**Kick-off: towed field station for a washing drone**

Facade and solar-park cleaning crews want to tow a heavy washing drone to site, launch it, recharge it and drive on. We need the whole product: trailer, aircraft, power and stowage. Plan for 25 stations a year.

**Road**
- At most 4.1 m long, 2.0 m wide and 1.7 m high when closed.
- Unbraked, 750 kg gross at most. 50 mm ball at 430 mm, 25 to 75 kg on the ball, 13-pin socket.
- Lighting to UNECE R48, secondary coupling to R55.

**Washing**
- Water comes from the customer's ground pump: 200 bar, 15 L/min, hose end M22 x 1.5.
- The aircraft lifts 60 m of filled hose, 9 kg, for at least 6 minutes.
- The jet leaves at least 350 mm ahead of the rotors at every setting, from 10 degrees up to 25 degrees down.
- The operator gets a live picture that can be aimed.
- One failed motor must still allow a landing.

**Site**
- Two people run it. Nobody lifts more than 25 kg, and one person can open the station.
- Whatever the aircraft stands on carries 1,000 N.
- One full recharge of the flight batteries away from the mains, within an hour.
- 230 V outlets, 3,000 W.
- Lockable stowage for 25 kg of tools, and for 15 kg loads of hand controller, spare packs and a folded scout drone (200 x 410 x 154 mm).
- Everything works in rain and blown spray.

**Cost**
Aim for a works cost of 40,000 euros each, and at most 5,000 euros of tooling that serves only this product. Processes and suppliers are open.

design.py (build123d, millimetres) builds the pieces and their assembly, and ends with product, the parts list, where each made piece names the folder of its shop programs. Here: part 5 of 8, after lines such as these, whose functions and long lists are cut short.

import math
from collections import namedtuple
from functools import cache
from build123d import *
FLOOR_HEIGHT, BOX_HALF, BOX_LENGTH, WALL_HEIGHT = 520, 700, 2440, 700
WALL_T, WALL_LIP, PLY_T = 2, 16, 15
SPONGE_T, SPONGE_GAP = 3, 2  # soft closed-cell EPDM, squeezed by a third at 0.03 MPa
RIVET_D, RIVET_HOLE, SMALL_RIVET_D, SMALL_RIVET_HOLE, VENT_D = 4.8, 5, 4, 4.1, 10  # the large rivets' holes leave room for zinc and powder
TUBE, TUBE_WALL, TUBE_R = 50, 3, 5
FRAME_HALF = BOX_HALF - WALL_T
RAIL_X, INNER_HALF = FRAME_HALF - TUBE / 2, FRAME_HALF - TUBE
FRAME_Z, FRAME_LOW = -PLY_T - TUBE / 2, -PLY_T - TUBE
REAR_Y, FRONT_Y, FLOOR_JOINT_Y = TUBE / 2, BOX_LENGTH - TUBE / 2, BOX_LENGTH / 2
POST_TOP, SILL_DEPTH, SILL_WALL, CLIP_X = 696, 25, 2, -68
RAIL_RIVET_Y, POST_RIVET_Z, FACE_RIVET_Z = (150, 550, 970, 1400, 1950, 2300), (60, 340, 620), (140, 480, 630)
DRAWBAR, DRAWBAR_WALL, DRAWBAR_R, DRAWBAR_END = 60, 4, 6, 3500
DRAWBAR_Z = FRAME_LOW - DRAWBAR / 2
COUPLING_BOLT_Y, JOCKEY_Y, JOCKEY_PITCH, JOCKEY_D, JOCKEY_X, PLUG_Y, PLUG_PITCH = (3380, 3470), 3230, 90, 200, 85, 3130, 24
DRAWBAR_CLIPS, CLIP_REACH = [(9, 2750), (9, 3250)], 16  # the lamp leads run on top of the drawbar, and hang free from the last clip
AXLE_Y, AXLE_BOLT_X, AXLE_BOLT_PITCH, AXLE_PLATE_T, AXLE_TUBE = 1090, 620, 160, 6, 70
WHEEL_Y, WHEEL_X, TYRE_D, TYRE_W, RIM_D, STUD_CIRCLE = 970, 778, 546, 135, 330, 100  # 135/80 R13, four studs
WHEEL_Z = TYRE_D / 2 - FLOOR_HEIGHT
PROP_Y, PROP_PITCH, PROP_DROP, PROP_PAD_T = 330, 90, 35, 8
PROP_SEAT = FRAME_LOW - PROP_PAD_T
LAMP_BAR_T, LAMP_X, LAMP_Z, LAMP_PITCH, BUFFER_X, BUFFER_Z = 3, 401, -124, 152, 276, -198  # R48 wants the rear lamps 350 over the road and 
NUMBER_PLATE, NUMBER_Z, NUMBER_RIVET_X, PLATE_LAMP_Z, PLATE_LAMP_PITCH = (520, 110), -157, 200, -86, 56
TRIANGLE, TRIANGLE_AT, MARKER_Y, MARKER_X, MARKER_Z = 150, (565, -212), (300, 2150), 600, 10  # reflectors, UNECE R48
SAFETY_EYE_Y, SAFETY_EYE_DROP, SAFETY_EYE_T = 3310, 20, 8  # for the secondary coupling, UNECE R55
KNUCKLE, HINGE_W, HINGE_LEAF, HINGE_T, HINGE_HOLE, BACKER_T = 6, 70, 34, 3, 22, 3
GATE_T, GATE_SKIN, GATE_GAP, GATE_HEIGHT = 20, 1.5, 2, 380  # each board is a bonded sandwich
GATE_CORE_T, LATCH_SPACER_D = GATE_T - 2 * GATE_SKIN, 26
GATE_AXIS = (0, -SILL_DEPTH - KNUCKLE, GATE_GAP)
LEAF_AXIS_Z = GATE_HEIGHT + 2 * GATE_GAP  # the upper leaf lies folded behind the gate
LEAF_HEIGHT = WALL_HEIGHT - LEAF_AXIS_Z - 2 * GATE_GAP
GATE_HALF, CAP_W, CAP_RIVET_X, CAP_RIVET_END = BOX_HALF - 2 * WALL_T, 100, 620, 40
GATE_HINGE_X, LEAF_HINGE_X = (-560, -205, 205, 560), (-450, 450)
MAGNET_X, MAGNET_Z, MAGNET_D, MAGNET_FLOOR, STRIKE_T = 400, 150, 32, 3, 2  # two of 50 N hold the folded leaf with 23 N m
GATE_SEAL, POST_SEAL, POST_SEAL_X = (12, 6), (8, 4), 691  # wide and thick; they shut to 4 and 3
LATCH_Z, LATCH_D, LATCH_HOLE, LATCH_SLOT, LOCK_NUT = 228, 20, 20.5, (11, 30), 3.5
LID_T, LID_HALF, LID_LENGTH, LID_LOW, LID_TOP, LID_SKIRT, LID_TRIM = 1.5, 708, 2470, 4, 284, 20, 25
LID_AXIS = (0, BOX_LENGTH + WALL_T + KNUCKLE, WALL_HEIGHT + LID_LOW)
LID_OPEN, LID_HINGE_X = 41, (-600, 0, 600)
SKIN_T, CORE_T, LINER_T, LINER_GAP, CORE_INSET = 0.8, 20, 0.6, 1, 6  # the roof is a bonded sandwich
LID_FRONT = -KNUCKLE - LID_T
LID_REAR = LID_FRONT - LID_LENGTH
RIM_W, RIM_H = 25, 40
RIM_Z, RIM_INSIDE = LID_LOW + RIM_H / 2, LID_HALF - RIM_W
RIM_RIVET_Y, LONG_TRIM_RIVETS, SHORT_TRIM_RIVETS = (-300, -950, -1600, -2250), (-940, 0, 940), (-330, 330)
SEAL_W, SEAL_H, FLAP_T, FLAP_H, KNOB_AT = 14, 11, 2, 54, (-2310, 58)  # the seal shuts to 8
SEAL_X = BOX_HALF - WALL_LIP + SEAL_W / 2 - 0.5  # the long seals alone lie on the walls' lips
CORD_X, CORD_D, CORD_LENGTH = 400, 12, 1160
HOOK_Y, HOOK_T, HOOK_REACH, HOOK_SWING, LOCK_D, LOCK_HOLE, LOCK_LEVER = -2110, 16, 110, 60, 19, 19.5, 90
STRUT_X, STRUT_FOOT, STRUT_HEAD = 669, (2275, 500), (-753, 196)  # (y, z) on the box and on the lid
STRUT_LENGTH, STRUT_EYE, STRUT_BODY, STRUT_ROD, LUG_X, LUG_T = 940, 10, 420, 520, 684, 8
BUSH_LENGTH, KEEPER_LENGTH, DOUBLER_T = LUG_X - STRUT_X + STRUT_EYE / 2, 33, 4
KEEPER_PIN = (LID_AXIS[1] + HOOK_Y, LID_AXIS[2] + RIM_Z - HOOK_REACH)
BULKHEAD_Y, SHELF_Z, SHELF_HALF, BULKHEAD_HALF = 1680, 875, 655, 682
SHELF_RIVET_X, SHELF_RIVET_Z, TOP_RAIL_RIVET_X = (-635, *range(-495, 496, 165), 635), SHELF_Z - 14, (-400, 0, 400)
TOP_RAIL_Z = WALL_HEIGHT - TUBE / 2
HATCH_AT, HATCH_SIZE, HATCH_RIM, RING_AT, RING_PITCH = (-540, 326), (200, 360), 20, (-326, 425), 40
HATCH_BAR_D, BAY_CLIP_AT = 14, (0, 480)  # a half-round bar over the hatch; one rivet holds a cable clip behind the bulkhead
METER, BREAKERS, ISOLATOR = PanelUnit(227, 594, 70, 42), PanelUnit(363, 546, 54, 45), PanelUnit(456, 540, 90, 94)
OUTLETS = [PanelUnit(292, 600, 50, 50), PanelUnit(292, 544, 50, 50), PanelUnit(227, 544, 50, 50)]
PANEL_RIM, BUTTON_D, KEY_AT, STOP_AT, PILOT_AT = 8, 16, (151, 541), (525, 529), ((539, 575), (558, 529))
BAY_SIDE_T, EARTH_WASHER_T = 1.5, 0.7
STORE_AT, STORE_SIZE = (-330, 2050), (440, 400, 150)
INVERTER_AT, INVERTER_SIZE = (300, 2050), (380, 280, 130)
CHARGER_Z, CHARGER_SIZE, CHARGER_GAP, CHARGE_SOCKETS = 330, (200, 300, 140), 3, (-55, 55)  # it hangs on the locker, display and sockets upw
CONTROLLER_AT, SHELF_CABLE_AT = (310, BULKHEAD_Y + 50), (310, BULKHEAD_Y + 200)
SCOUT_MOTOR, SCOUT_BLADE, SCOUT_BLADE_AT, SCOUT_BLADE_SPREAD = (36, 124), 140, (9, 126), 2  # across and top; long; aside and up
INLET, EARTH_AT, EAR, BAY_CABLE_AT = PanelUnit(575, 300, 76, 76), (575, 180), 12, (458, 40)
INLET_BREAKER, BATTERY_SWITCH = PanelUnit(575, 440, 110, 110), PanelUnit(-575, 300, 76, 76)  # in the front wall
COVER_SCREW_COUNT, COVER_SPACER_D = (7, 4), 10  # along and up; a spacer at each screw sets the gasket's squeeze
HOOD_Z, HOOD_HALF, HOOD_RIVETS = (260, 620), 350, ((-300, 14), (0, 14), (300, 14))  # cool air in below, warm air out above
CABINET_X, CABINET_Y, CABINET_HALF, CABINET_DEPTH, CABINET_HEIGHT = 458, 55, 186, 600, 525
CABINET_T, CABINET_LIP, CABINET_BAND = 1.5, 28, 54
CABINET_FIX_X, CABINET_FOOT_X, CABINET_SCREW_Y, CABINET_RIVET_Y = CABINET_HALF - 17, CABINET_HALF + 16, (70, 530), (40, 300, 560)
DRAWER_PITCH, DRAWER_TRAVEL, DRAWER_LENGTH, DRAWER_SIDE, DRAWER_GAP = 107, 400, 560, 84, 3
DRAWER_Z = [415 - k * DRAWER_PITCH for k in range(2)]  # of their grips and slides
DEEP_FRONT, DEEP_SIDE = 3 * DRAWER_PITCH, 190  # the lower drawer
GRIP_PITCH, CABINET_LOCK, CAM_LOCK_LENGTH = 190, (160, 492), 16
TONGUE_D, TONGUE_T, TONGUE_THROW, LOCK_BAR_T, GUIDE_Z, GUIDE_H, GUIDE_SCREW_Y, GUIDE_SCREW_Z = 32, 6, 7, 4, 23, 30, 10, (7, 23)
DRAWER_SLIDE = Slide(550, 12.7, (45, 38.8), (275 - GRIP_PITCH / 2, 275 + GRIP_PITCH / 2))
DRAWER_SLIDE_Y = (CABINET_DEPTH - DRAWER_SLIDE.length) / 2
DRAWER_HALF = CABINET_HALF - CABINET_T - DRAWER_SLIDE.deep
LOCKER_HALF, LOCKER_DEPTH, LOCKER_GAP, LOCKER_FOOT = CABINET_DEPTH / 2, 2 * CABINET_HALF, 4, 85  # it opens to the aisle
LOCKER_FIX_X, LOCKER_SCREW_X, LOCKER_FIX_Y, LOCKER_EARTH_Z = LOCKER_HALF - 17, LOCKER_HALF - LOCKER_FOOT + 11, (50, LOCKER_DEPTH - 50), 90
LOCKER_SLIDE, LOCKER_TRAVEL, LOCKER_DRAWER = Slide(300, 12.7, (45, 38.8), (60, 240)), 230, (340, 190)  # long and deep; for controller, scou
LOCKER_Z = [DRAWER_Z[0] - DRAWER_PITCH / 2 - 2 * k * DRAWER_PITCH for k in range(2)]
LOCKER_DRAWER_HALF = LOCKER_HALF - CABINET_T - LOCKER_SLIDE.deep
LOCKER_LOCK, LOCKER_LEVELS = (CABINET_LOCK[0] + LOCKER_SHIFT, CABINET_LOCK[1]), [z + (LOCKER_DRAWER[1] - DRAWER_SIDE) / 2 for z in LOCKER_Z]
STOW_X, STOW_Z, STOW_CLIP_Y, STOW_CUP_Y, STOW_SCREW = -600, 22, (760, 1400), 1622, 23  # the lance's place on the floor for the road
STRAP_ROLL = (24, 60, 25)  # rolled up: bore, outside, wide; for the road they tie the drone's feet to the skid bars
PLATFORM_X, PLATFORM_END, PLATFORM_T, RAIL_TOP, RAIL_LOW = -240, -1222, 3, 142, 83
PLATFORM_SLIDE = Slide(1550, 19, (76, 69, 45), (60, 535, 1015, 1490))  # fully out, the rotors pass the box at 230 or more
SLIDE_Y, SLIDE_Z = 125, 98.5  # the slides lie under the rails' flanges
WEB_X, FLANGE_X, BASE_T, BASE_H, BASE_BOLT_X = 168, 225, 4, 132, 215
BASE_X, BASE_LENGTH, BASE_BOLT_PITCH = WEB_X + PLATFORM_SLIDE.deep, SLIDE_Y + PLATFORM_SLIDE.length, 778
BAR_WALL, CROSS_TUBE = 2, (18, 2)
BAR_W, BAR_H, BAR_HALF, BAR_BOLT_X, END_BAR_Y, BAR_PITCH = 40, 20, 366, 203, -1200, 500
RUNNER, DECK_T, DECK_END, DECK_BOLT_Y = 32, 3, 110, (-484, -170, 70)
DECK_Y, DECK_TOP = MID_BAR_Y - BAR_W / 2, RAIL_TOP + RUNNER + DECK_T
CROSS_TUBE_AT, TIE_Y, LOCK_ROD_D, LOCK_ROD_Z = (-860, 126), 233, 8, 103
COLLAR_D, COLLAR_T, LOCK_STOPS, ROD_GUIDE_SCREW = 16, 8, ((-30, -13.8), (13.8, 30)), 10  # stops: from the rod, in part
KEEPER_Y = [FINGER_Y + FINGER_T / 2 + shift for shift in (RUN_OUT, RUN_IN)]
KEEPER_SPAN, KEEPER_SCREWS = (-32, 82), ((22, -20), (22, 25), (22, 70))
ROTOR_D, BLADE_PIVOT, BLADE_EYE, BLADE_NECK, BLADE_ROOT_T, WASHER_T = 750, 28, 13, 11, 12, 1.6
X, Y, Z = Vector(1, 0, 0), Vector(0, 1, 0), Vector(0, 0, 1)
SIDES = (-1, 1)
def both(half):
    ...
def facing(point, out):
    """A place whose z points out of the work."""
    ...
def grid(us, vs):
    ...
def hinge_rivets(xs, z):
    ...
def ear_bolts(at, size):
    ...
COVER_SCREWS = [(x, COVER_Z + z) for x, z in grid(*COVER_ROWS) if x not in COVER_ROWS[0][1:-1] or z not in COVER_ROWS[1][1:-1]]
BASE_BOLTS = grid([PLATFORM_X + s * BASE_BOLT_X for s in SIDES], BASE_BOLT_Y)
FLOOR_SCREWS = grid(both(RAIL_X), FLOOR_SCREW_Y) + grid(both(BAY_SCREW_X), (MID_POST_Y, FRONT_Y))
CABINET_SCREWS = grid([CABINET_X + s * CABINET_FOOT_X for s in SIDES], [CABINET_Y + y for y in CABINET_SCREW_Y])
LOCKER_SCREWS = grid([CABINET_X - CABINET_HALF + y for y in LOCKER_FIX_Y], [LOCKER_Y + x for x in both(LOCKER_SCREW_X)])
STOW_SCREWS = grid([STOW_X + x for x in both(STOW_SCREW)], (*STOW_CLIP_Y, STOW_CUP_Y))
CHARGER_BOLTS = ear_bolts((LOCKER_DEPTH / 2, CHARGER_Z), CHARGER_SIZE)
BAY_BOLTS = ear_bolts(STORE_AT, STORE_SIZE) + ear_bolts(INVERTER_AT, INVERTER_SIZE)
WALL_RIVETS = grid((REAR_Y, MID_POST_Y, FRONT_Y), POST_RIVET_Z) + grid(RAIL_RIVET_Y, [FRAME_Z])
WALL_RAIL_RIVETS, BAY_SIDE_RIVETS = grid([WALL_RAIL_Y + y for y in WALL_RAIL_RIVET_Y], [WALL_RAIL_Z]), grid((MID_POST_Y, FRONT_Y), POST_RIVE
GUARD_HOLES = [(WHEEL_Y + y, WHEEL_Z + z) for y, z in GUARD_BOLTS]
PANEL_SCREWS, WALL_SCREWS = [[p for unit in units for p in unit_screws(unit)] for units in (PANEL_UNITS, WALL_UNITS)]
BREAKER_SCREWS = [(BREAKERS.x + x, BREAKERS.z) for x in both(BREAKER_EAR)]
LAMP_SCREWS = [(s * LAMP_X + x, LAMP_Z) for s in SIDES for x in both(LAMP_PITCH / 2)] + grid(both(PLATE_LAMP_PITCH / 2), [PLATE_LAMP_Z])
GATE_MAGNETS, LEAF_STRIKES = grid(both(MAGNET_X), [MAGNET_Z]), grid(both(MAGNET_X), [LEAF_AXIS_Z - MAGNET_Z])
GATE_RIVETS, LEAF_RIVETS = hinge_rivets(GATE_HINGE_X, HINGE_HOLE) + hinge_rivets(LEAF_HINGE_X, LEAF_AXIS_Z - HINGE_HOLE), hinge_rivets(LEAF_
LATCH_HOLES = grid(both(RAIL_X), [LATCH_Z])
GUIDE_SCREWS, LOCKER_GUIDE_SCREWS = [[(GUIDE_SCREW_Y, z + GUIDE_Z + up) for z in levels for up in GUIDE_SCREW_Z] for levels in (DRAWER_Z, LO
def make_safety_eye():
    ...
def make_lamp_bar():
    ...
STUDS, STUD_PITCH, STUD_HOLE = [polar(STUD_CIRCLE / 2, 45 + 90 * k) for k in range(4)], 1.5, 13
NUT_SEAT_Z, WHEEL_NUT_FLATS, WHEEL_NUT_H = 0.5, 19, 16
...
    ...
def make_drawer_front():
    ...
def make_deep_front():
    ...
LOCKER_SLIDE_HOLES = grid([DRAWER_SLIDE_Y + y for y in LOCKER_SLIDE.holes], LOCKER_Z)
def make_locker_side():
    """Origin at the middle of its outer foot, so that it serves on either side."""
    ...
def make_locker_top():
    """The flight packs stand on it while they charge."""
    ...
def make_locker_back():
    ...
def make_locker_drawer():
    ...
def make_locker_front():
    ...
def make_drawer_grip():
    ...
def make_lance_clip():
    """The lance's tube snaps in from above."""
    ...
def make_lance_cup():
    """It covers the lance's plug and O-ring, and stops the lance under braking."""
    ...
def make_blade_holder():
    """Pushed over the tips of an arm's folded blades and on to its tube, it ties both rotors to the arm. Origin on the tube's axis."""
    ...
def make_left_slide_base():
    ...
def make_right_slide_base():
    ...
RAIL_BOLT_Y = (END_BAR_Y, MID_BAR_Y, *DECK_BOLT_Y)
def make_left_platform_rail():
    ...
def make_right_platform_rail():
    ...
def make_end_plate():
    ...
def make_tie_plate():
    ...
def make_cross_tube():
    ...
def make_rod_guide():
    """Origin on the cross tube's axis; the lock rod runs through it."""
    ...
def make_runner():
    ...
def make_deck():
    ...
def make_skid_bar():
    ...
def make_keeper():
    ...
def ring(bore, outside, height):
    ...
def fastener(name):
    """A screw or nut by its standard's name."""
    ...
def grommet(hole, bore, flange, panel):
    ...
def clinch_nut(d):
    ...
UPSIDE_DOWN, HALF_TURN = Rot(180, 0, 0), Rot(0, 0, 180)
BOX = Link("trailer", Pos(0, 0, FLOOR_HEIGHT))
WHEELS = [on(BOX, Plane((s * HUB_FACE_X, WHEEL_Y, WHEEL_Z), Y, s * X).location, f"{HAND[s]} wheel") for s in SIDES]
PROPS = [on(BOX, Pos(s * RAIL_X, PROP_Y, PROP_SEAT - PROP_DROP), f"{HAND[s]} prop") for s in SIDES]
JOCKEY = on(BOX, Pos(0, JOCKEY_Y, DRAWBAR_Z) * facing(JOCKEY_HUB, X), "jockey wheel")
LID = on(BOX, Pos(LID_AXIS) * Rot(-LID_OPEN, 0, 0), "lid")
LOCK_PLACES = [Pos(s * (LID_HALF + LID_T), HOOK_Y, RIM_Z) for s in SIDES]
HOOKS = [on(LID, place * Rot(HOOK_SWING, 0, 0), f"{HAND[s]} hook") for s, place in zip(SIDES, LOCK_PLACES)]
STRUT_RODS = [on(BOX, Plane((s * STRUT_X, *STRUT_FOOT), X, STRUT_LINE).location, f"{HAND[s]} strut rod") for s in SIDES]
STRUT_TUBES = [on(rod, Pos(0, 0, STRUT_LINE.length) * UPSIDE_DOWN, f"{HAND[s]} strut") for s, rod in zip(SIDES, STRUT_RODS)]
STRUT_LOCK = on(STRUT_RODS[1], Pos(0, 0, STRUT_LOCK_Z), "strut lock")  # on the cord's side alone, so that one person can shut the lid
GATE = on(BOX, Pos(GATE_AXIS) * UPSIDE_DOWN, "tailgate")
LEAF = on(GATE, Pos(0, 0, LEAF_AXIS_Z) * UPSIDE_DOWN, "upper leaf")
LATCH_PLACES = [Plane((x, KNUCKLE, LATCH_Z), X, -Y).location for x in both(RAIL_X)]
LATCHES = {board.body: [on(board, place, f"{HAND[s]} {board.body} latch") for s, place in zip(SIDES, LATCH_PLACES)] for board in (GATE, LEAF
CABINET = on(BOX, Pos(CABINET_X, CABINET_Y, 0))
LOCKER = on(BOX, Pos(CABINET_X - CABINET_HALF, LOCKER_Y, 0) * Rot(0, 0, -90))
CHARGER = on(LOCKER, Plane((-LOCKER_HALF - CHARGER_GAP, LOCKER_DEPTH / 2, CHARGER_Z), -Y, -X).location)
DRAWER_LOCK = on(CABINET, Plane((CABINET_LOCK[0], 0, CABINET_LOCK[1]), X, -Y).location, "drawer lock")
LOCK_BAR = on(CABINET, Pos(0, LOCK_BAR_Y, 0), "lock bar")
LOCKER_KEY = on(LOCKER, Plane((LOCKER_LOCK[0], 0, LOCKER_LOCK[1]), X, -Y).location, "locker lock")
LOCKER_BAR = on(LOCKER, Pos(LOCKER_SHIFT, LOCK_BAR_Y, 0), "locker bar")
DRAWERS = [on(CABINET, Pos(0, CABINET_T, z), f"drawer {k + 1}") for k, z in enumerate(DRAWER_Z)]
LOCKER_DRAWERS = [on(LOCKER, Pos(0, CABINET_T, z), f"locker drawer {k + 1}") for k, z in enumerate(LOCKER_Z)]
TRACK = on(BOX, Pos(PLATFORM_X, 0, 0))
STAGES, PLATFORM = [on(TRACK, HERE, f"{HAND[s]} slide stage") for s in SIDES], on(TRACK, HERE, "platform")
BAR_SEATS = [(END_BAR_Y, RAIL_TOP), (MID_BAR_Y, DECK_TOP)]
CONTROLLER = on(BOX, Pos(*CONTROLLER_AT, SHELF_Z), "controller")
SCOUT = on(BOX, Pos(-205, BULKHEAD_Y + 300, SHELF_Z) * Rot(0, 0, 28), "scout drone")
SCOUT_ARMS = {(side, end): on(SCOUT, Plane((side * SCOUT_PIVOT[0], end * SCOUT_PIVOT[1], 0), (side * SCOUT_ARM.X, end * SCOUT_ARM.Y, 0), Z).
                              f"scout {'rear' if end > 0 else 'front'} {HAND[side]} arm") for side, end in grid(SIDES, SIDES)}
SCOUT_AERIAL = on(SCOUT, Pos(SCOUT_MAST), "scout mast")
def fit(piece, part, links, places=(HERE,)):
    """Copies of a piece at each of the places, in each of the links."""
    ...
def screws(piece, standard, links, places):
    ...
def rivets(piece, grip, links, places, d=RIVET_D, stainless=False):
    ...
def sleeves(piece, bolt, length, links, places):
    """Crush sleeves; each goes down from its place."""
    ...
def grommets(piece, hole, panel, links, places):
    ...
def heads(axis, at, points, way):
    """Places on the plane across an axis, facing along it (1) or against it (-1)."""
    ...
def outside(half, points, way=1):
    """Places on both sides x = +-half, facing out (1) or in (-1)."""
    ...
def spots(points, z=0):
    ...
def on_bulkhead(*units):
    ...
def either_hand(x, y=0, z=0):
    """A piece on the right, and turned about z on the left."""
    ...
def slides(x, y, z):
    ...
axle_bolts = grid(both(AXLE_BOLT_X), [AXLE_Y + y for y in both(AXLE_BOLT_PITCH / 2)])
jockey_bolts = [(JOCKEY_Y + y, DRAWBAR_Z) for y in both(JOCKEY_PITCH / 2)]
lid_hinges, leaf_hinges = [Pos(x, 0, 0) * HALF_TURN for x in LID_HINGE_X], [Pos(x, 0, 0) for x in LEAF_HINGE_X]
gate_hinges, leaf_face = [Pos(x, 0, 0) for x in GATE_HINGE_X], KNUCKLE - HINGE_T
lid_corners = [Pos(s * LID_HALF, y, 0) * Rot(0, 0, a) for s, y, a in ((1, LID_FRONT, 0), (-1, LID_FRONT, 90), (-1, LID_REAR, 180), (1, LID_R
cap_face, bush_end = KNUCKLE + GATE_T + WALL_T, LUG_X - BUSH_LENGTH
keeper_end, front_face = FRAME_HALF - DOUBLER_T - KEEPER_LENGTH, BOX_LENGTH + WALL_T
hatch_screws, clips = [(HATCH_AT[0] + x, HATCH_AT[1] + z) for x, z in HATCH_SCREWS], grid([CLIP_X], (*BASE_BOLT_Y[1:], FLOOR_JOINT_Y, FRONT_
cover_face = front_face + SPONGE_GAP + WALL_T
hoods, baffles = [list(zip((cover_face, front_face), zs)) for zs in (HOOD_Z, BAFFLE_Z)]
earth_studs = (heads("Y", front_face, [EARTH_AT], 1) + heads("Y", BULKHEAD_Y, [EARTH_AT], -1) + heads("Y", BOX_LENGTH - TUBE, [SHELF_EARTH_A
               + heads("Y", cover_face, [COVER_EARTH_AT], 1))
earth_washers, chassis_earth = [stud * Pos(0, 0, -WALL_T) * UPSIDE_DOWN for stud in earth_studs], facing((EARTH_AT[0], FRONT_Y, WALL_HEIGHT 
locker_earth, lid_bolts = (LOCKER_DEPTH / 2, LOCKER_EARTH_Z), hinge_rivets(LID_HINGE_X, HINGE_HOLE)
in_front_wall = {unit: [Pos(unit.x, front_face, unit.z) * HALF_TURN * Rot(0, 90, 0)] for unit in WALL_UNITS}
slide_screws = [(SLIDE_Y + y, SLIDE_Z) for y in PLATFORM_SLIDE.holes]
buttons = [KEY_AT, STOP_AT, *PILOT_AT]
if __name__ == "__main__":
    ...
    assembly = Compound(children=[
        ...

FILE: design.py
        *fit("Safety eye", make_safety_eye(), BOX, [Pos(0, SAFETY_EYE_Y, FRAME_LOW - DRAWBAR)]),  # Safety eye
        *fit("Lamp bar", make_lamp_bar(), BOX, [Pos(0, TUBE, 0)]),  # Lamp bar
        *fit("Axle", make_axle(), BOX, [Pos(0, AXLE_Y, FRAME_LOW - AXLE_PLATE_T)]),  # Axle
        *screws("Axle bolt", "ISO4017 M10x30", BOX, heads("Z", FRAME_LOW, axle_bolts, 1)),  # Axle bolt
        *fit("Axle nut", fastener("ISO7040 M10"), BOX, heads("Z", FRAME_LOW - AXLE_PLATE_T - 6, axle_bolts, -1)),  # Axle nut
        *fit("Wheel hub", make_wheel_hub(), WHEELS),  # Wheel hub
        *fit("Wheel rim", make_rim(), WHEELS),  # Wheel rim
        *fit("Tyre", make_tyre(), WHEELS),  # Tyre
        *fit("Wheel nut", make_wheel_nut(), WHEELS, spots(STUDS, NUT_SEAT_Z)),  # Wheel nut
        *fit("Mudguard", make_mudguard(), BOX, [Plane((s * BOX_HALF, WHEEL_Y, WHEEL_Z), s * Y, s * X).location for s in SIDES]),  # Mudguard
        *screws("Mudguard bolt", "ISO7380 M6x16", BOX, outside(FRAME_HALF, GUARD_HOLES, -1)),  # Mudguard bolt
        *fit("Mudguard washer", ring(6.4, 12, WASHER_T), BOX, outside(BOX_HALF + 3, GUARD_HOLES)),  # Mudguard washer
        *screws("Mudguard nut", "ISO10511 M6", BOX, outside(BOX_HALF + 3 + WASHER_T, GUARD_HOLES)),  # Mudguard nut
        *fit("Prop bracket", make_prop_bracket(), BOX, spots(grid(both(RAIL_X), [PROP_Y]), PROP_SEAT)),  # Prop bracket
        *fit("Prop leg", make_prop_leg(), PROPS),  # Prop leg
        *screws("Prop screw", "ISO7380 M6x12", BOX, heads("Z", PROP_SEAT - 4, grid(both(RAIL_X), [PROP_Y + y for y in both(PROP_PITCH / 2)]), -1)),  # Prop screw
        *sleeves("Coupling sleeve", 12, DRAWBAR - DRAWBAR_WALL, BOX, spots(grid([0], COUPLING_BOLT_Y), FRAME_LOW)),  # Coupling sleeve
        *sleeves("Jockey sleeve", 10, DRAWBAR - DRAWBAR_WALL, BOX, heads("X", DRAWBAR / 2, jockey_bolts, 1)),  # Jockey sleeve
        *sleeves("Base sleeve", 8, TUBE - TUBE_WALL, BOX, spots(BASE_BOLTS, -PLY_T)),  # Base sleeve
        *fit("Tow coupling", make_tow_coupling(), BOX, [Pos(0, COUPLING_BOLT_Y[0], DRAWBAR_Z)]),  # Tow coupling
        *screws("Coupling bolt", "ISO4017 M12x90", BOX, heads("Z", FRAME_LOW - DRAWBAR, grid([0], COUPLING_BOLT_Y), -1)),  # Coupling bolt
        *fit("Coupling nut", fastener("ISO7040 M12"), BOX, heads("Z", FRAME_LOW + 4, grid([0], COUPLING_BOLT_Y), 1)),  # Coupling nut
        *fit("Jockey leg", make_jockey_leg(), BOX, [Pos(0, JOCKEY_Y, DRAWBAR_Z)]),  # Jockey leg
        *fit("Jockey wheel", make_jockey_wheel(), JOCKEY),  # Jockey wheel
        *screws("Jockey bolt", "ISO4017 M10x80", BOX, heads("X", DRAWBAR / 2 + 6, jockey_bolts, 1)),  # Jockey bolt
        *fit("Jockey nut", fastener("ISO7040 M10"), BOX, heads("X", -DRAWBAR / 2, jockey_bolts, -1)),  # Jockey nut
        *fit("Trailer plug", make_trailer_plug(), BOX, [Plane((-DRAWBAR / 2, PLUG_Y, DRAWBAR_Z), Z, -X).location]),  # Trailer plug
        *rivets("Plug rivet", 8, BOX, heads("X", -DRAWBAR / 2 - 4, [(PLUG_Y + y, DRAWBAR_Z) for y in both(PLUG_PITCH / 2)], -1)),  # Plug rivet
        *fit("Cable clip", make_cable_clip(), BOX, [place * UPSIDE_DOWN for place in spots(clips, FRAME_LOW)] + [place * HALF_TURN for place in spots(DRAWBAR_CLIPS, FRAME_LOW)]),  # Cable clip
        *rivets("Clip rivet", 6, BOX, heads("Z", FRAME_LOW - 3, clips, -1)),  # Clip rivet
        *rivets("Drawbar rivet", 7, BOX, spots(DRAWBAR_CLIPS, FRAME_LOW + 3)),  # Drawbar rivet
        *fit("Rear lamp", make_rear_lamp(), BOX, [Pos(x, TUBE, LAMP_Z) for x in both(LAMP_X)]),  # Rear lamp
        *fit("Plate lamp", make_plate_lamp(), BOX, [Pos(0, TUBE, PLATE_LAMP_Z)]),  # Plate lamp
        *screws("Lamp screw", "ISO7380 M5x12", BOX, heads("Y", TUBE + LAMP_BAR_T, LAMP_SCREWS, 1)),  # Lamp screw
        *fit("Plate holder", make_plate_holder(), BOX, [Pos(0, TUBE, NUMBER_Z)]),  # Plate holder
        *rivets("Holder rivet", 5, BOX, heads("Y", TUBE - 2, grid(both(NUMBER_RIVET_X), [NUMBER_Z]), -1)),  # Holder rivet
        *fit("Triangle", make_triangle(), BOX, [Pos(x, TUBE, TRIANGLE_AT[1]) for x in both(TRIANGLE_AT[0])]),  # Triangle
        *fit("Gate buffer", make_gate_buffer(), BOX, heads("Y", TUBE, grid(both(BUFFER_X), [BUFFER_Z]), -1)),  # Gate buffer
        *screws("Buffer nut", "ISO10511 M6", BOX, heads("Y", TUBE + LAMP_BAR_T, grid(both(BUFFER_X), [BUFFER_Z]), 1)),  # Buffer nut
        *fit("Rear floor", make_rear_floor(), BOX),  # Rear floor
        *fit("Front floor", make_front_floor(), BOX, [Pos(0, FLOOR_JOINT_Y, 0)]),  # Front floor
        *screws("Floor screw", "ISO10642 M6x25", BOX, spots(FLOOR_SCREWS)),  # Floor screw
        *fit("Left wall", make_left_wall(), BOX, [Pos(-BOX_HALF, 0, 0)]),  # Left wall
        *fit("Right wall", make_right_wall(), BOX, [Pos(BOX_HALF, 0, 0)]),  # Right wall
        *fit("Front wall", make_front_wall(), BOX, [Pos(0, BOX_LENGTH, 0)]),  # Front wall
        *rivets("Wall rivet", 5, BOX, outside(BOX_HALF, WALL_RIVETS) + heads("Y", BOX_LENGTH + WALL_T, grid(both(RAIL_X), FACE_RIVET_Z), 1)),  # Wall rivet
        *rivets("Wall rail rivet", 4, BOX, outside(BOX_HALF, WALL_RAIL_RIVETS)),  # Wall rail rivet
        *fit("Side marker", make_reflector(), BOX, [Pos(s * BOX_HALF, y, MARKER_Z) * Rot(0, 0, 90 * s) for s in SIDES for y in MARKER_Y]),  # Side marker
        *fit("Reflector", make_reflector(), BOX, [Pos(x, front_face, MARKER_Z) * HALF_TURN for x in both(MARKER_X)]),  # Reflector
        *fit("Post seal", sponge_strip(POST_SEAL, POST_TOP - 2 * GATE_GAP), BOX, [Plane((x, 0, WALL_HEIGHT / 2), Z, -Y).location for x in both(POST_SEAL_X)]),  # Post seal
        *fit("Bay side", make_bay_side(), BOX, spots(grid(both(INNER_HALF - BAY_SIDE_T / 2), [0]))),  # Bay side
        *rivets("Bay side rivet", 4.5, BOX, outside(INNER_HALF - BAY_SIDE_T, BAY_SIDE_RIVETS, -1)),  # Bay side rivet
        *fit("Well plug", grommet(16, 0, 19, BAY_SIDE_T), BOX, outside(INNER_HALF - BAY_SIDE_T, [STRUT_FOOT], -1)),  # Well plug
        *fit("Cover nut", clinch_nut(5), BOX, heads("Y", BOX_LENGTH, COVER_SCREWS, -1)),  # Cover nut
        *fit("Cover gasket", make_cover_gasket(), BOX, [Pos(0, front_face, 0)]),  # Cover gasket
        *fit("Cover spacer", ring(5.3, COVER_SPACER_D, SPONGE_GAP), BOX, heads("Y", front_face, COVER_SCREWS, 1)),  # Cover spacer
        *fit("Bay cover", make_bay_cover(), BOX, [Pos(0, cover_face - WALL_T, 0)]),  # Bay cover
        *screws("Cover screw", "ISO7380 M5x10", BOX, heads("Y", cover_face, COVER_SCREWS, 1)),  # Cover screw
        *fit("Vent hood", make_vent_hood(), BOX, [Pos(0, y, z) for y, z in hoods]),  # Vent hood
        *rivets("Hood rivet", 4, BOX, [p for y, top in hoods for p in heads("Y", y + WALL_T, [(x, top + z) for x, z in HOOD_RIVETS], 1)]),  # Hood rivet
        *fit("Vent baffle", make_vent_baffle(), BOX, [Pos(0, y - WALL_T, z) * UPSIDE_DOWN for y, z in baffles]),  # Vent baffle
        *rivets("Baffle rivet", 4, BOX, [p for y, floor in baffles for p in heads("Y", y, [(x, floor - z) for x, z in HOOD_RIVETS], 1)]),  # Baffle rivet
        *fit("Bulkhead", make_bulkhead(), BOX, [Pos(0, BULKHEAD_Y, 0)]),  # Bulkhead
        *fit("Shelf", make_shelf(), BOX, [Pos(0, BULKHEAD_Y + WALL_T, SHELF_Z)]),  # Shelf
        *rivets("Bulkhead rivet", 5, BOX, heads("Y", BULKHEAD_Y, grid(both(RAIL_X), FACE_RIVET_Z), -1)),  # Bulkhead rivet
        *rivets("Shelf rivet", 4, BOX, heads("Y", BULKHEAD_Y, grid(SHELF_RIVET_X, [SHELF_RIVET_Z]), -1)),  # Shelf rivet
        *rivets("Top rail rivet", 5, BOX, heads("Y", BOX_LENGTH - TUBE - WALL_T, grid(TOP_RAIL_RIVET_X, [TOP_RAIL_Z]), -1)),  # Top rail rivet
        *grommets("Bulkhead grommet", 16, WALL_T, BOX, heads("Y", BULKHEAD_Y, [BAY_CABLE_AT], -1)),  # Bulkhead grommet
        *grommets("Shelf grommet", 12, WALL_T, BOX, spots([SHELF_CABLE_AT], SHELF_Z)),  # Shelf grommet
        *fit("Hatch", make_hatch(), BOX, on_bulkhead(HATCH_AT)),  # Hatch
        *fit("Hatch frame", make_hatch_frame(), BOX, [Pos(HATCH_AT[0], BULKHEAD_Y - WALL_T, HATCH_AT[1])]),  # Hatch frame
        *screws("Hatch screw", "ISO7380 M4x10", BOX, heads("Y", BULKHEAD_Y - 2 * WALL_T, hatch_screws, -1)),  # Hatch screw
        *fit("Hatch nut", clinch_nut(4), BOX, heads("Y", BULKHEAD_Y + WALL_T, hatch_screws, 1)),  # Hatch nut
        *fit("Hatch bar", make_hatch_bar(), BOX, on_bulkhead((HATCH_AT[0], HATCH_AT[1] + (HATCH_SIZE[1] + HATCH_BAR_D) / 2 + 1))),  # Hatch bar
        *fit("Bay clip", make_cable_clip(), BOX, [Plane((BAY_CLIP_AT[0], BULKHEAD_Y + WALL_T, BAY_CLIP_AT[1]), X, Y).location]),  # Bay clip
        *rivets("Bay clip rivet", 5, BOX, heads("Y", BULKHEAD_Y, [BAY_CLIP_AT], -1)),  # Bay clip rivet
        *fit("Lashing ring", make_lashing_ring(), BOX, on_bulkhead(RING_AT)),  # Lashing ring
        *rivets("Ring rivet", 5, BOX, heads("Y", BULKHEAD_Y - 3, [(RING_AT[0] + x, RING_AT[1]) for x in both(RING_PITCH / 2)], -1)),  # Ring rivet
        *fit("Meter", make_meter(), BOX, on_bulkhead(METER)),  # Meter
        *fit("Outlet", make_outlet(), BOX, on_bulkhead(*OUTLETS)),  # Outlet
        *fit("Breakers", make_breakers(), BOX, on_bulkhead(BREAKERS)),  # Breakers
        *screws("Breaker screw", "ISO7380 M3x8", BOX, heads("Y", BULKHEAD_Y, BREAKER_SCREWS, -1)),  # Breaker screw
        *fit("Main isolator", make_isolator(), BOX, on_bulkhead(ISOLATOR)),  # Main isolator
        *fit("Mains inlet", make_mains_inlet(), BOX, in_front_wall[INLET]),  # Mains inlet
        *fit("Inlet breaker", make_inlet_breaker(), BOX, in_front_wall[INLET_BREAKER]),  # Inlet breaker
        *fit("Battery switch", make_battery_switch(), BOX, in_front_wall[BATTERY_SWITCH]),  # Battery switch
        *screws("Panel screw", "ISO7380 M3x8", BOX, heads("Y", BULKHEAD_Y - 3, PANEL_SCREWS, -1) + heads("Y", BOX_LENGTH + WALL_T + 3, WALL_SCREWS, 1)),  # Panel screw
        *fit("Unit nut", clinch_nut(3), BOX, heads("Y", BULKHEAD_Y + WALL_T, PANEL_SCREWS, 1) + heads("Y", BOX_LENGTH, WALL_SCREWS, -1)),  # Unit nut
        *fit("Key switch", panel_button(22, 12), BOX, heads("Y", BULKHEAD_Y, [KEY_AT], -1)),  # Key switch
        *fit("Stop button", panel_button(26, 20), BOX, heads("Y", BULKHEAD_Y, [STOP_AT], -1)),  # Stop button
        *fit("Pilot lamp", panel_button(17, 8), BOX, heads("Y", BULKHEAD_Y, PILOT_AT, -1)),  # Pilot lamp
        *fit("Panel nut", make_panel_nut(), BOX, heads("Y", BULKHEAD_Y + WALL_T, buttons, 1)),  # Panel nut
        *screws("Earth stud", "ISO7380 M6x16", BOX, earth_studs),  # Earth stud
        *fit("Earth washer", ring(6.4, 11, EARTH_WASHER_T), BOX, earth_washers + [chassis_earth]),  # Earth washer
        *screws("Earth nut", "ISO10511 M6", BOX, [place * Pos(0, 0, EARTH_WASHER_T) for place in earth_washers]),  # Earth nut
        *screws("Chassis earth screw", "ISO7380 M6x12", BOX, [chassis_earth * Pos(0, 0, EARTH_WASHER_T)]),  # Chassis earth screw
        *fit("Storage battery", floor_unit(STORE_SIZE), BOX, spots([STORE_AT])),  # Storage battery
        *fit("Inverter", floor_unit(INVERTER_SIZE), BOX, spots([INVERTER_AT])),  # Inverter
        *screws("Bay bolt", "ISO7380 M6x30", BOX, heads("Z", -PLY_T, BAY_BOLTS, -1)),  # Bay bolt
        *screws("Bay nut", "ISO10511 M6", BOX, spots(BAY_BOLTS, 3)),  # Bay nut
        *fit("Charger", make_charger(), CHARGER),  # Charger
        *fit("Charger spacer", ring(6.4, 12, CHARGER_GAP), LOCKER, heads("X", -LOCKER_HALF, CHARGER_BOLTS, -1)),  # Charger spacer
        *screws("Charger bolt", "ISO7380 M6x16", LOCKER, heads("X", CABINET_T - LOCKER_HALF, CHARGER_BOLTS, 1)),  # Charger bolt
        *screws("Charger nut", "ISO10511 M6", CHARGER, spots(ear_bolts((0, 0), CHARGER_SIZE), 3)),  # Charger nut
        *fit("Lance clip", make_lance_clip(), BOX, spots(grid([STOW_X], STOW_CLIP_Y))),  # Lance clip
        *fit("Lance cup", make_lance_cup(), BOX, [Pos(STOW_X, STOW_CUP_Y, 0)]),  # Lance cup
        *screws("Stowage screw", "TAPPING 4.8x16", BOX, spots(STOW_SCREWS, 4)),  # Stowage screw
        *fit("Controller", make_controller(), CONTROLLER),  # Controller
        *fit("Controller screen", make_controller_screen(), CONTROLLER),  # Controller screen
        *fit("Controller stop", make_controller_stop(), CONTROLLER),  # Controller stop
        *fit("Scout drone", make_scout_drone(), SCOUT),  # Scout drone
        *fit("Scout arm", make_scout_arm(), list(SCOUT_ARMS.values())),  # Scout arm
        *fit("Scout blade", make_scout_blade(), list(SCOUT_ARMS.values()), [Pos(SCOUT_ARM.length, s * SCOUT_BLADE_AT[0], SCOUT_BLADE_AT[1]) * Rot(0, 0, 180 - s * SCOUT_BLADE_SPREAD) for s in SIDES]),  # Scout blade
        *fit("Scout mast", make_scout_mast(), SCOUT_AERIAL),  # Scout mast
        *fit("Long rim", make_long_rim(), LID, spots(grid(both(LID_HALF - RIM_W / 2), [0]), RIM_Z)),  # Long rim
        *fit("Front rim", make_front_rim(), LID, [Pos(0, LID_FRONT - RIM_W / 2, RIM_Z)]),  # Front rim
        *fit("Rear rim", make_rear_rim(), LID, [Pos(0, LID_REAR + RIM_W / 2, RIM_Z)]),  # Rear rim
        *fit("Strut lug", make_strut_lug(), LID, [Pos(x, *STRUT_HEAD) for x in both(LUG_X + LUG_T / 2)]),  # Strut lug
        *fit("Lid side", make_lid_side(), LID, spots(grid(both(LID_HALF + LID_T / 2), [0]))),  # Lid side
        *fit("Lug spacer", ring(6.4, 16, LID_HALF - LUG_X - LUG_T), LID, outside(LUG_X + LUG_T, TIE_SCREWS)),  # Lug spacer
        *screws("Lug screw", "ISO7380 M6x25", LID, outside(LID_HALF + LID_T, TIE_SCREWS)),  # Lug screw
        *fit("Lid front", make_lid_front(), LID, [Pos(0, LID_FRONT + LID_T / 2, 0)]),  # Lid front
        *fit("Lid rear", make_lid_rear(), LID, [Pos(0, LID_REAR - LID_T / 2, 0)]),  # Lid rear
        *fit("Lid skin", make_lid_skin(), LID),  # Lid skin
        *fit("Roof core", make_roof_core(), LID, [Pos(0, LID_MID, LID_PANEL_TOP - CORE_T)]),  # Roof core
        *fit("Roof liner", make_roof_liner(), LID, [Pos(0, LID_MID, LID_PANEL_TOP - CORE_T)]),  # Roof liner
        *fit("Long trim", make_long_trim(), LID, [Plane((s * (LID_HALF + 2 * LID_T), LID_MID, LID_TOP), -s * Y, -Z).location for s in SIDES]),  # Long trim
        *fit("Short trim", make_short_trim(), LID, [Plane((0, LID_MID + s * (LID_LENGTH / 2 + 2 * LID_T), LID_TOP), s * X, -Z).location for s in SIDES]),  # Short trim
        *fit("Corner cap", make_corner_cap(), LID, lid_corners),  # Corner cap
        *fit("Corner cover", make_corner_cover(), LID, [corner * Pos(0, 0, LID_TOP) for corner in lid_corners]),  # Corner cover
        *rivets("Lid rivet", 3, LID, outside(LID_HALF + LID_T, grid(RIM_RIVET_Y, [RIM_Z])) + outside(LID_HALF + 2 * LID_T, SIDE_CORNER_RIVETS + SIDE_TRIM_RIVETS)
                + heads("Y", LID_FRONT + 2 * LID_T, END_CORNER_RIVETS + END_TRIM_RIVETS, 1) + heads("Y", LID_REAR - 2 * LID_T, END_CORNER_RIVETS + END_TRIM_RIVETS, -1)),  # Lid rivet

        *fit("Long seal", sponge_strip((SEAL_W, SEAL_H), LONG_SEAL), LID, [Pos(x, sum(SEAL_ENDS) / 2, LID_LOW) * Rot(180, 0, 90) for x in both(SEAL_X)]),  # Long seal
        *fit("Short seal", sponge_strip((SEAL_W, SEAL_H), SHORT_SEAL), LID, heads("Z", LID_LOW, grid([0], SEAL_ENDS), -1)),  # Short seal
        *fit("Lid flap", make_lid_flap(), LID, [Pos(0, LID_REAR, LID_LOW)]),  # Lid flap
        *fit("Lashing ring", make_lashing_ring(), LID, [Pos(CORD_X, LID_REAR + RIM_W, RIM_Z) * HALF_TURN]),  # Lashing ring
        *rivets("Cord rivet", 4.5, LID, heads("Y", LID_REAR + RIM_W + 3, [(CORD_X + x, RIM_Z) for x in both(RING_PITCH / 2)], 1)),  # Cord rivet
        *fit("Lid knob", make_lid_knob(), LID, outside(LID_HALF + LID_T, [KNOB_AT])),  # Lid knob
        *screws("Knob screw", "ISO7380 M6x12", LID, outside(LID_HALF, [KNOB_AT], -1)),  # Knob screw
        *fit("Lid lock", lock_housing(LOCK_D, LOCK_LENGTH), LID, [place * Rot(0, 90 * s, 0) for s, place in zip(SIDES, LOCK_PLACES)]),  # Lid lock
        *fit("Lock nut", thin_nut(LOCK_D, 22, LOCK_NUT), LID, outside(RIM_INSIDE, [(HOOK_Y, RIM_Z)], -1)),  # Lock nut
        *[c for s, hook in zip(SIDES, HOOKS) for c in fit("Lock spindle", make_lock_spindle(), hook, [Rot(0, 90 * s, 0)])],  # Lock spindle
        *[c for s, hook in zip(SIDES, HOOKS) for c in fit("Lid hook", make_lid_hook(), hook, [Pos(-s * (HOOK_SEAT + HOOK_T / 2), 0, 0)])],  # Lid hook
        *[c for s, hook in zip(SIDES, HOOKS) for c in fit("Hook washer", ring(4.3, 12, 1), hook, heads("X", -s * (HOOK_SEAT + HOOK_T), [(0, 0)], -s))],  # Hook washer
        *[c for s, hook in zip(SIDES, HOOKS) for c in screws("Hook screw", "ISO7380 M4x10", hook, heads("X", -s * (HOOK_SEAT + HOOK_T + 1), [(0, 0)], -s))],  # Hook screw
        *fit("Lid hinge", make_fixed_leaf(), BOX, [Pos(LID_AXIS) * place for place in lid_hinges]),  # Lid hinge
        *fit("Lid hinge leaf", make_moving_leaf(6.6), LID, lid_hinges),  # Lid hinge leaf
        *rivets("Wall hinge rivet", 8, BOX, heads("Y", LID_AXIS[1] - leaf_face, hinge_rivets(LID_HINGE_X, LID_AXIS[2] - HINGE_HOLE), 1)),  # Wall hinge rivet
        *sleeves("Rim sleeve", 6, RIM_W - LID_T, LID, heads("Y", LID_FRONT - RIM_W, lid_bolts, -1)),  # Rim sleeve
        *fit("Hinge backer", make_hinge_backer(), LID, [Pos(x, LID_FRONT - RIM_W, HINGE_HOLE) for x in LID_HINGE_X]),  # Hinge backer
        *screws("Lid hinge bolt", "ISO7380 M6x45", LID, heads("Y", -leaf_face, lid_bolts, 1)),  # Lid hinge bolt
        *screws("Lid hinge nut", "ISO10511 M6", LID, heads("Y", LID_FRONT - RIM_W - BACKER_T, lid_bolts, -1)),  # Lid hinge nut
        *fit("Strut rod", make_strut_rod(), STRUT_RODS),  # Strut rod
        *fit("Strut tube", make_strut_tube(), STRUT_TUBES),  # Strut tube
        *fit("Strut lock", make_strut_lock(), STRUT_LOCK),  # Strut lock
        *fit("Strut bush", make_strut_bush(), BOX, outside(LUG_X, [STRUT_FOOT], -1)),  # Strut bush
        *fit("Strut bush", make_strut_bush(), LID, outside(LUG_X, [STRUT_HEAD], -1)),  # Strut bush
        *fit("Strut washer", ring(6.4, 12, WASHER_T), BOX, outside(bush_end, [STRUT_FOOT], -1)),  # Strut washer
        *fit("Strut washer", ring(6.4, 12, WASHER_T), LID, outside(bush_end, [STRUT_HEAD], -1)),  # Strut washer
        *screws("Strut screw", "ISO7380 M6x30", BOX, outside(bush_end - WASHER_T, [STRUT_FOOT], -1)),  # Strut screw
        *screws("Strut screw", "ISO7380 M6x30", LID, outside(bush_end - WASHER_T, [STRUT_HEAD], -1)),  # Strut screw
        *fit("Wall doubler", make_wall_doubler(), BOX, outside(FRAME_HALF, [KEEPER_PIN], -1)),  # Wall doubler
        *fit("Keeper bush", make_keeper_bush(), BOX, outside(FRAME_HALF - DOUBLER_T, [KEEPER_PIN], -1)),  # Keeper bush
        *fit("Keeper washer", ring(6.4, 12, WASHER_T), BOX, outside(keeper_end, [KEEPER_PIN], -1)),  # Keeper washer
        *screws("Keeper bolt", "ISO7380 M6x50", BOX, outside(keeper_end - WASHER_T, [KEEPER_PIN], -1)),  # Keeper bolt
        *screws("Keeper nut", "ISO10511 M6", BOX, outside(BOX_HALF, [KEEPER_PIN])),  # Keeper nut
        *fit("Gate board", make_gate_board(), GATE),  # Gate board
        *fit("Leaf board", make_leaf_board(), LEAF),  # Leaf board
        *fit("Gate core", gate_core(GATE_HEIGHT, GATE_RIVETS + GATE_MAGNETS), GATE),  # Gate core
        *fit("Leaf core", gate_core(LEAF_HEIGHT, LEAF_RIVETS + LEAF_STRIKES), LEAF),  # Leaf core
        *fit("Latch spacer", ring(LATCH_HOLE, LATCH_SPACER_D, GATE_CORE_T), [GATE, LEAF], heads("Y", KNUCKLE + GATE_SKIN, LATCH_HOLES, 1)),  # Latch spacer
        *fit("Gate back", make_gate_back(), GATE),  # Gate back
        *fit("Leaf back", make_leaf_back(), LEAF),  # Leaf back
        *fit("Left gate cap", make_left_gate_cap(), GATE, [Pos(-BOX_HALF, 0, 0)]),  # Left gate cap
        *fit("Right gate cap", make_right_gate_cap(), GATE, [Pos(BOX_HALF, 0, 0)]),  # Right gate cap
        *fit("Left leaf cap", make_left_leaf_cap(), LEAF, [Pos(-BOX_HALF, 0, 0)]),  # Left leaf cap
        *fit("Right leaf cap", make_right_leaf_cap(), LEAF, [Pos(BOX_HALF, 0, 0)]),  # Right leaf cap
        *rivets("Cap rivet", 3.5, GATE, heads("Y", cap_face, grid(both(CAP_RIVET_X), cap_rivet_z(GATE_HEIGHT)), 1)),  # Cap rivet
        *rivets("Cap rivet", 3.5, LEAF, heads("Y", cap_face, grid(both(CAP_RIVET_X), cap_rivet_z(LEAF_HEIGHT)), 1)),  # Cap rivet
        *fit("Gate hinge", make_fixed_leaf(), BOX, [Pos(GATE_AXIS) * place for place in gate_hinges]),  # Gate hinge
        *fit("Gate hinge leaf", make_moving_leaf(), GATE, gate_hinges),  # Gate hinge leaf
        *fit("Middle hinge", make_fixed_leaf(), GATE, [Pos(0, 0, LEAF_AXIS_Z) * place for place in leaf_hinges]),  # Middle hinge
        *fit("Middle hinge leaf", make_moving_leaf(), LEAF, leaf_hinges),  # Middle hinge leaf
        *rivets("Sill rivet", 5, BOX, heads("Y", GATE_AXIS[1] + leaf_face, hinge_rivets(GATE_HINGE_X, GATE_GAP - HINGE_HOLE), -1), stainless=True),  # Sill rivet
        *rivets("Gate rivet", 4.5, GATE, heads("Y", leaf_face, GATE_RIVETS, -1), stainless=True),  # Gate rivet
        *rivets("Gate rivet", 4.5, LEAF, heads("Y", leaf_face, LEAF_RIVETS, -1), stainless=True),  # Gate rivet
        *fit("Leaf magnet", make_leaf_magnet(), GATE, heads("Y", KNUCKLE, GATE_MAGNETS, -1)),  # Leaf magnet
        *rivets("Magnet rivet", 4.5, GATE, heads("Y", KNUCKLE - MAGNET_FLOOR, GATE_MAGNETS, -1)),  # Magnet rivet
        *fit("Leaf strike", ring(RIVET_HOLE, MAGNET_D, STRIKE_T), LEAF, heads("Y", KNUCKLE, LEAF_STRIKES, -1)),  # Leaf strike
        *rivets("Strike rivet", 3.5, LEAF, heads("Y", KNUCKLE - STRIKE_T, LEAF_STRIKES, -1)),  # Strike rivet
        *fit("Gate seal", sponge_strip(GATE_SEAL, 2 * GATE_HALF), [GATE, LEAF], [Pos(0, KNUCKLE + GATE_T - GATE_SEAL[0] / 2, GATE_GAP) * UPSIDE_DOWN]),  # Gate seal
        *fit("Gate latch", lock_housing(LATCH_D, LATCH_LENGTH), [GATE, LEAF], LATCH_PLACES),  # Gate latch
        *fit("Latch nut", thin_nut(LATCH_D, 24, LOCK_NUT), [GATE, LEAF], [place * Pos(0, 0, -GATE_T) * UPSIDE_DOWN for place in LATCH_PLACES]),  # Latch nut
        *fit("Latch spindle", make_latch_spindle(), LATCHES[GATE.body] + LATCHES[LEAF.body]),  # Latch spindle
        *fit("Cabinet side", make_cabinet_side(), CABINET, either_hand(CABINET_HALF, CABINET_DEPTH / 2)),  # Cabinet side
        *fit("Cabinet back", make_cabinet_back(), CABINET, [Pos(0, CABINET_DEPTH, 0)]),  # Cabinet back
        *fit("Cabinet top", make_cabinet_top(), CABINET, [Pos(0, 0, CABINET_HEIGHT)]),  # Cabinet top
        *fit("Locker side", make_locker_side(), LOCKER, either_hand(LOCKER_HALF, LOCKER_DEPTH / 2)),  # Locker side
        *fit("Locker back", make_locker_back(), LOCKER, [Pos(0, LOCKER_DEPTH, 0)]),  # Locker back
        *fit("Locker top", make_locker_top(), LOCKER, [Pos(0, 0, CABINET_HEIGHT)]),  # Locker top
        *rivets("Cabinet rivet", 3, CABINET, spots(grid(both(CABINET_FIX_X), CABINET_RIVET_Y), CABINET_HEIGHT)),  # Cabinet rivet
        *rivets("Cabinet rivet", 3, LOCKER, spots(grid(both(LOCKER_FIX_X), LOCKER_FIX_Y), CABINET_HEIGHT)),  # Cabinet rivet
        *screws("Cabinet screw", "TAPPING 4.8x13", BOX, spots(CABINET_SCREWS + LOCKER_SCREWS, CABINET_T)),  # Cabinet screw
        *screws("Locker earth stud", "ISO7380 M4x12", LOCKER, heads("X", CABINET_T - LOCKER_HALF, [locker_earth], 1)),  # Locker earth stud
        *fit("Locker earth washer", ring(4.3, 8, 0.5), LOCKER, heads("X", -LOCKER_HALF, [locker_earth], -1)),  # Locker earth washer
        *screws("Locker earth nut", "ISO10511 M4", LOCKER, heads("X", -LOCKER_HALF - 0.5, [locker_earth], -1)),  # Locker earth nut
        *fit("Cabinet lock", lock_housing(LOCK_D, CAM_LOCK_LENGTH), CABINET, heads("Y", 0, [CABINET_LOCK], -1)),  # Cabinet lock
        *fit("Cabinet lock", lock_housing(LOCK_D, CAM_LOCK_LENGTH), LOCKER, heads("Y", 0, [LOCKER_LOCK], -1)),  # Cabinet lock
        *fit("Lock nut", thin_nut(LOCK_D, 22, LOCK_NUT), CABINET, heads("Y", CABINET_T, [CABINET_LOCK], 1)),  # Lock nut
        *fit("Lock nut", thin_nut(LOCK_D, 22, LOCK_NUT), LOCKER, heads("Y", CABINET_T, [LOCKER_LOCK], 1)),  # Lock nut
        *fit("Lock barrel", make_lock_barrel(), [DRAWER_LOCK, LOCKER_KEY]),  # Lock barrel
        *fit("Lock tongue", make_lock_tongue(), [DRAWER_LOCK, LOCKER_KEY], [Pos(0, 0, -TONGUE_SEAT)]),  # Lock tongue
        *fit("Hook washer", ring(4.3, 12, 1), [DRAWER_LOCK, LOCKER_KEY], heads("Z", -TONGUE_SEAT - TONGUE_T, [(0, 0)], -1)),  # Hook washer
        *screws("Hook screw", "ISO7380 M4x10", [DRAWER_LOCK, LOCKER_KEY], heads("Z", -TONGUE_SEAT - TONGUE_T - 1, [(0, 0)], -1)),  # Hook screw
        *fit("Lock bar", make_lock_bar(), LOCK_BAR),  # Lock bar
        *fit("Locker bar", make_locker_bar(), LOCKER_BAR),  # Locker bar
        *fit("Bar guide", make_bar_guide(), CABINET, [Pos(CABINET_HALF - CABINET_T, 0, z + GUIDE_Z) for z in DRAWER_Z]),  # Bar guide
        *fit("Bar guide", make_bar_guide(), LOCKER, [Pos(LOCKER_HALF - CABINET_T, 0, z + GUIDE_Z) for z in LOCKER_LEVELS]),  # Bar guide
        *screws("Guide screw", "TAPPING 2.9x9.5", CABINET, heads("X", CABINET_HALF, GUIDE_SCREWS, 1)),  # Guide screw
        *screws("Guide screw", "TAPPING 2.9x9.5", LOCKER, heads("X", LOCKER_HALF, LOCKER_GUIDE_SCREWS, 1)),  # Guide screw
        *fit("Drawer slide", slide_member(DRAWER_SLIDE, 0), CABINET, [p for z in DRAWER_Z for p in slides(CABINET_HALF - CABINET_T, DRAWER_SLIDE_Y, z)]),  # Drawer slide
        *fit("Drawer slide rail", slide_member(DRAWER_SLIDE, 1), DRAWERS, slides(CABINET_HALF - CABINET_T, DRAWER_SLIDE_Y - CABINET_T, 0)),  # Drawer slide rail
        *fit("Locker slide", slide_member(LOCKER_SLIDE, 0), LOCKER, [p for z in LOCKER_Z for p in slides(LOCKER_HALF - CABINET_T, DRAWER_SLIDE_Y, z)]),  # Locker slide
        *fit("Locker slide rail", slide_member(LOCKER_SLIDE, 1), LOCKER_DRAWERS, slides(LOCKER_HALF - CABINET_T, DRAWER_SLIDE_Y - CABINET_T, 0)),  # Locker slide rail
        *screws("Drawer screw", "ISO7380 M4x6", CABINET, outside(CABINET_HALF, CABINET_SLIDE_HOLES)),  # Drawer screw
        *screws("Drawer screw", "ISO7380 M4x6", DRAWERS, outside(DRAWER_HALF - CABINET_T, slide_screws_of(DRAWER_SLIDE), -1)),  # Drawer screw
        *screws("Drawer screw", "ISO7380 M4x6", LOCKER, outside(LOCKER_HALF, LOCKER_SLIDE_HOLES)),  # Drawer screw
        *screws("Drawer screw", "ISO7380 M4x6", LOCKER_DRAWERS, outside(LOCKER_DRAWER_HALF - CABINET_T, slide_screws_of(LOCKER_SLIDE), -1)),  # Drawer screw
        *fit("Drawer", make_drawer(), DRAWERS[0]),  # Drawer
        *fit("Deep drawer", make_deep_drawer(), DRAWERS[1]),  # Deep drawer
        *fit("Drawer front", make_drawer_front(), DRAWERS[0], [Pos(0, -CABINET_T, 0)]),  # Drawer front
        *fit("Deep front", make_deep_front(), DRAWERS[1], [Pos(0, -CABINET_T, (DRAWER_PITCH - DEEP_FRONT) / 2)]),  # Deep front
        *fit("Locker drawer", make_locker_drawer(), LOCKER_DRAWERS),  # Locker drawer
        *fit("Locker front", make_locker_front(), LOCKER_DRAWERS, [Pos(0, -CABINET_T, 0)]),  # Locker front
        *fit("Grip", make_drawer_grip(), DRAWERS, [Pos(0, -CABINET_T, 0)]),  # Grip
        *fit("Grip", make_drawer_grip(), LOCKER_DRAWERS, [Pos(0, -CABINET_T, DRAWER_PITCH / 2)]),  # Grip
        *screws("Grip screw", "ISO7380 M4x12", DRAWERS, heads("Y", CABINET_T, grid(both(GRIP_PITCH / 2), [0]), 1)),  # Grip screw
        *screws("Grip screw", "ISO7380 M4x12", LOCKER_DRAWERS, heads("Y", CABINET_T, grid(both(GRIP_PITCH / 2), [DRAWER_PITCH / 2]), 1)),  # Grip screw
        *fit("Blade holder", make_blade_holder(), DRAWERS[0], spots(grid((-96, 72), (150, 400)), CABINET_T - DRAWER_SIDE / 2)),  # Blade holder
        *fit("Lashing strap", ring(*STRAP_ROLL), DRAWERS[1], spots(grid(both(90), (100, 200)), CABINET_T + DRAWER_SIDE / 2 - DEEP_SIDE)),  # Lashing strap
        *fit("Left slide base", make_left_slide_base(), TRACK, [Pos(-BASE_X, 0, 0)]),  # Left slide base
        *fit("Right slide base", make_right_slide_base(), TRACK, [Pos(BASE_X, 0, 0)]),  # Right slide base
        *screws("Base bolt", "ISO4017 M8x80", BOX, spots(BASE_BOLTS, BASE_T)),  # Base bolt
        *screws("Base nut", "ISO10511 M8", BOX, heads("Z", FRAME_LOW, BASE_BOLTS, -1)),  # Base nut
        *fit("Keeper", make_keeper(), TRACK, spots(grid([0], KEEPER_Y))),  # Keeper
        *screws("Keeper screw", "TAPPING 4.8x16", TRACK, spots([(x, at + y) for at in KEEPER_Y for x, y in KEEPER_SCREWS], PLATFORM_T)),  # Keeper screw
        *fit("Outer slide", slide_member(PLATFORM_SLIDE, 0), TRACK, slides(BASE_X, SLIDE_Y, SLIDE_Z)),  # Outer slide
        *[c for stage, place in zip(STAGES, slides(BASE_X, (SLIDE_Y + PLATFORM_END) / 2, SLIDE_Z)) for c in fit("Middle slide", slide_member(PLATFORM_SLIDE, 1), stage, [place])],  # Middle slide
        *fit("Inner slide", slide_member(PLATFORM_SLIDE, 2), PLATFORM, slides(BASE_X, PLATFORM_END, SLIDE_Z)),  # Inner slide
        *screws("Slide screw", "ISO7380 M5x8", TRACK, outside(BASE_X + BASE_T, slide_screws)),  # Slide screw
        *screws("Slide screw", "ISO7380 M5x8", PLATFORM, outside(WEB_X - PLATFORM_T, [(PLATFORM_END + y, SLIDE_Z) for y in PLATFORM_SLIDE.holes], -1)),  # Slide screw
        *fit("Left platform rail", make_left_platform_rail(), PLATFORM, [Pos(0, PLATFORM_END, 0)]),  # Left platform rail
        *fit("Right platform rail", make_right_platform_rail(), PLATFORM, [Pos(0, PLATFORM_END, 0)]),  # Right platform rail
        *fit("End plate", make_end_plate(), PLATFORM, [Pos(0, PLATFORM_END, 0)]),  # End plate
        *fit("Tie plate", make_tie_plate(), PLATFORM, [Pos(0, TIE_Y, 0)]),  # Tie plate
        *fit("Cross tube", make_cross_tube(), PLATFORM, [Pos(0, *CROSS_TUBE_AT)]),  # Cross tube
        *fit("Rod guide", make_rod_guide(), PLATFORM, [Pos(0, *CROSS_TUBE_AT)]),  # Rod guide
        *screws("Rod guide screw", "TAPPING 4.8x32", PLATFORM, spots(grid(both(ROD_GUIDE_SCREW), CROSS_TUBE_AT[:1]), CROSS_TUBE_AT[1] + CROSS_TUBE[0] / 2)),  # Rod guide screw
        *fit("Runner", make_runner(), PLATFORM, spots(grid(both(BAR_BOLT_X), [DECK_Y]), RAIL_TOP + RUNNER / 2)),  # Runner
        *fit("Deck", make_deck(), PLATFORM, [Pos(0, DECK_Y, DECK_TOP)]),  # Deck
        *fit("Skid bar", make_skid_bar(), PLATFORM, [Pos(0, y, z + BAR_H / 2) for y, z in BAR_SEATS]),  # Skid bar
        *sleeves("Runner sleeve", 6, RUNNER - BAR_WALL, PLATFORM, spots(grid(both(BAR_BOLT_X), RAIL_BOLT_Y[1:]), RAIL_TOP + RUNNER)),  # Runner sleeve
        *sleeves("Bar sleeve", 6, BAR_H - BAR_WALL, PLATFORM, [facing((x, y, z), -Z) for y, z in BAR_SEATS for x in both(BAR_BOLT_X)]),  # Bar sleeve
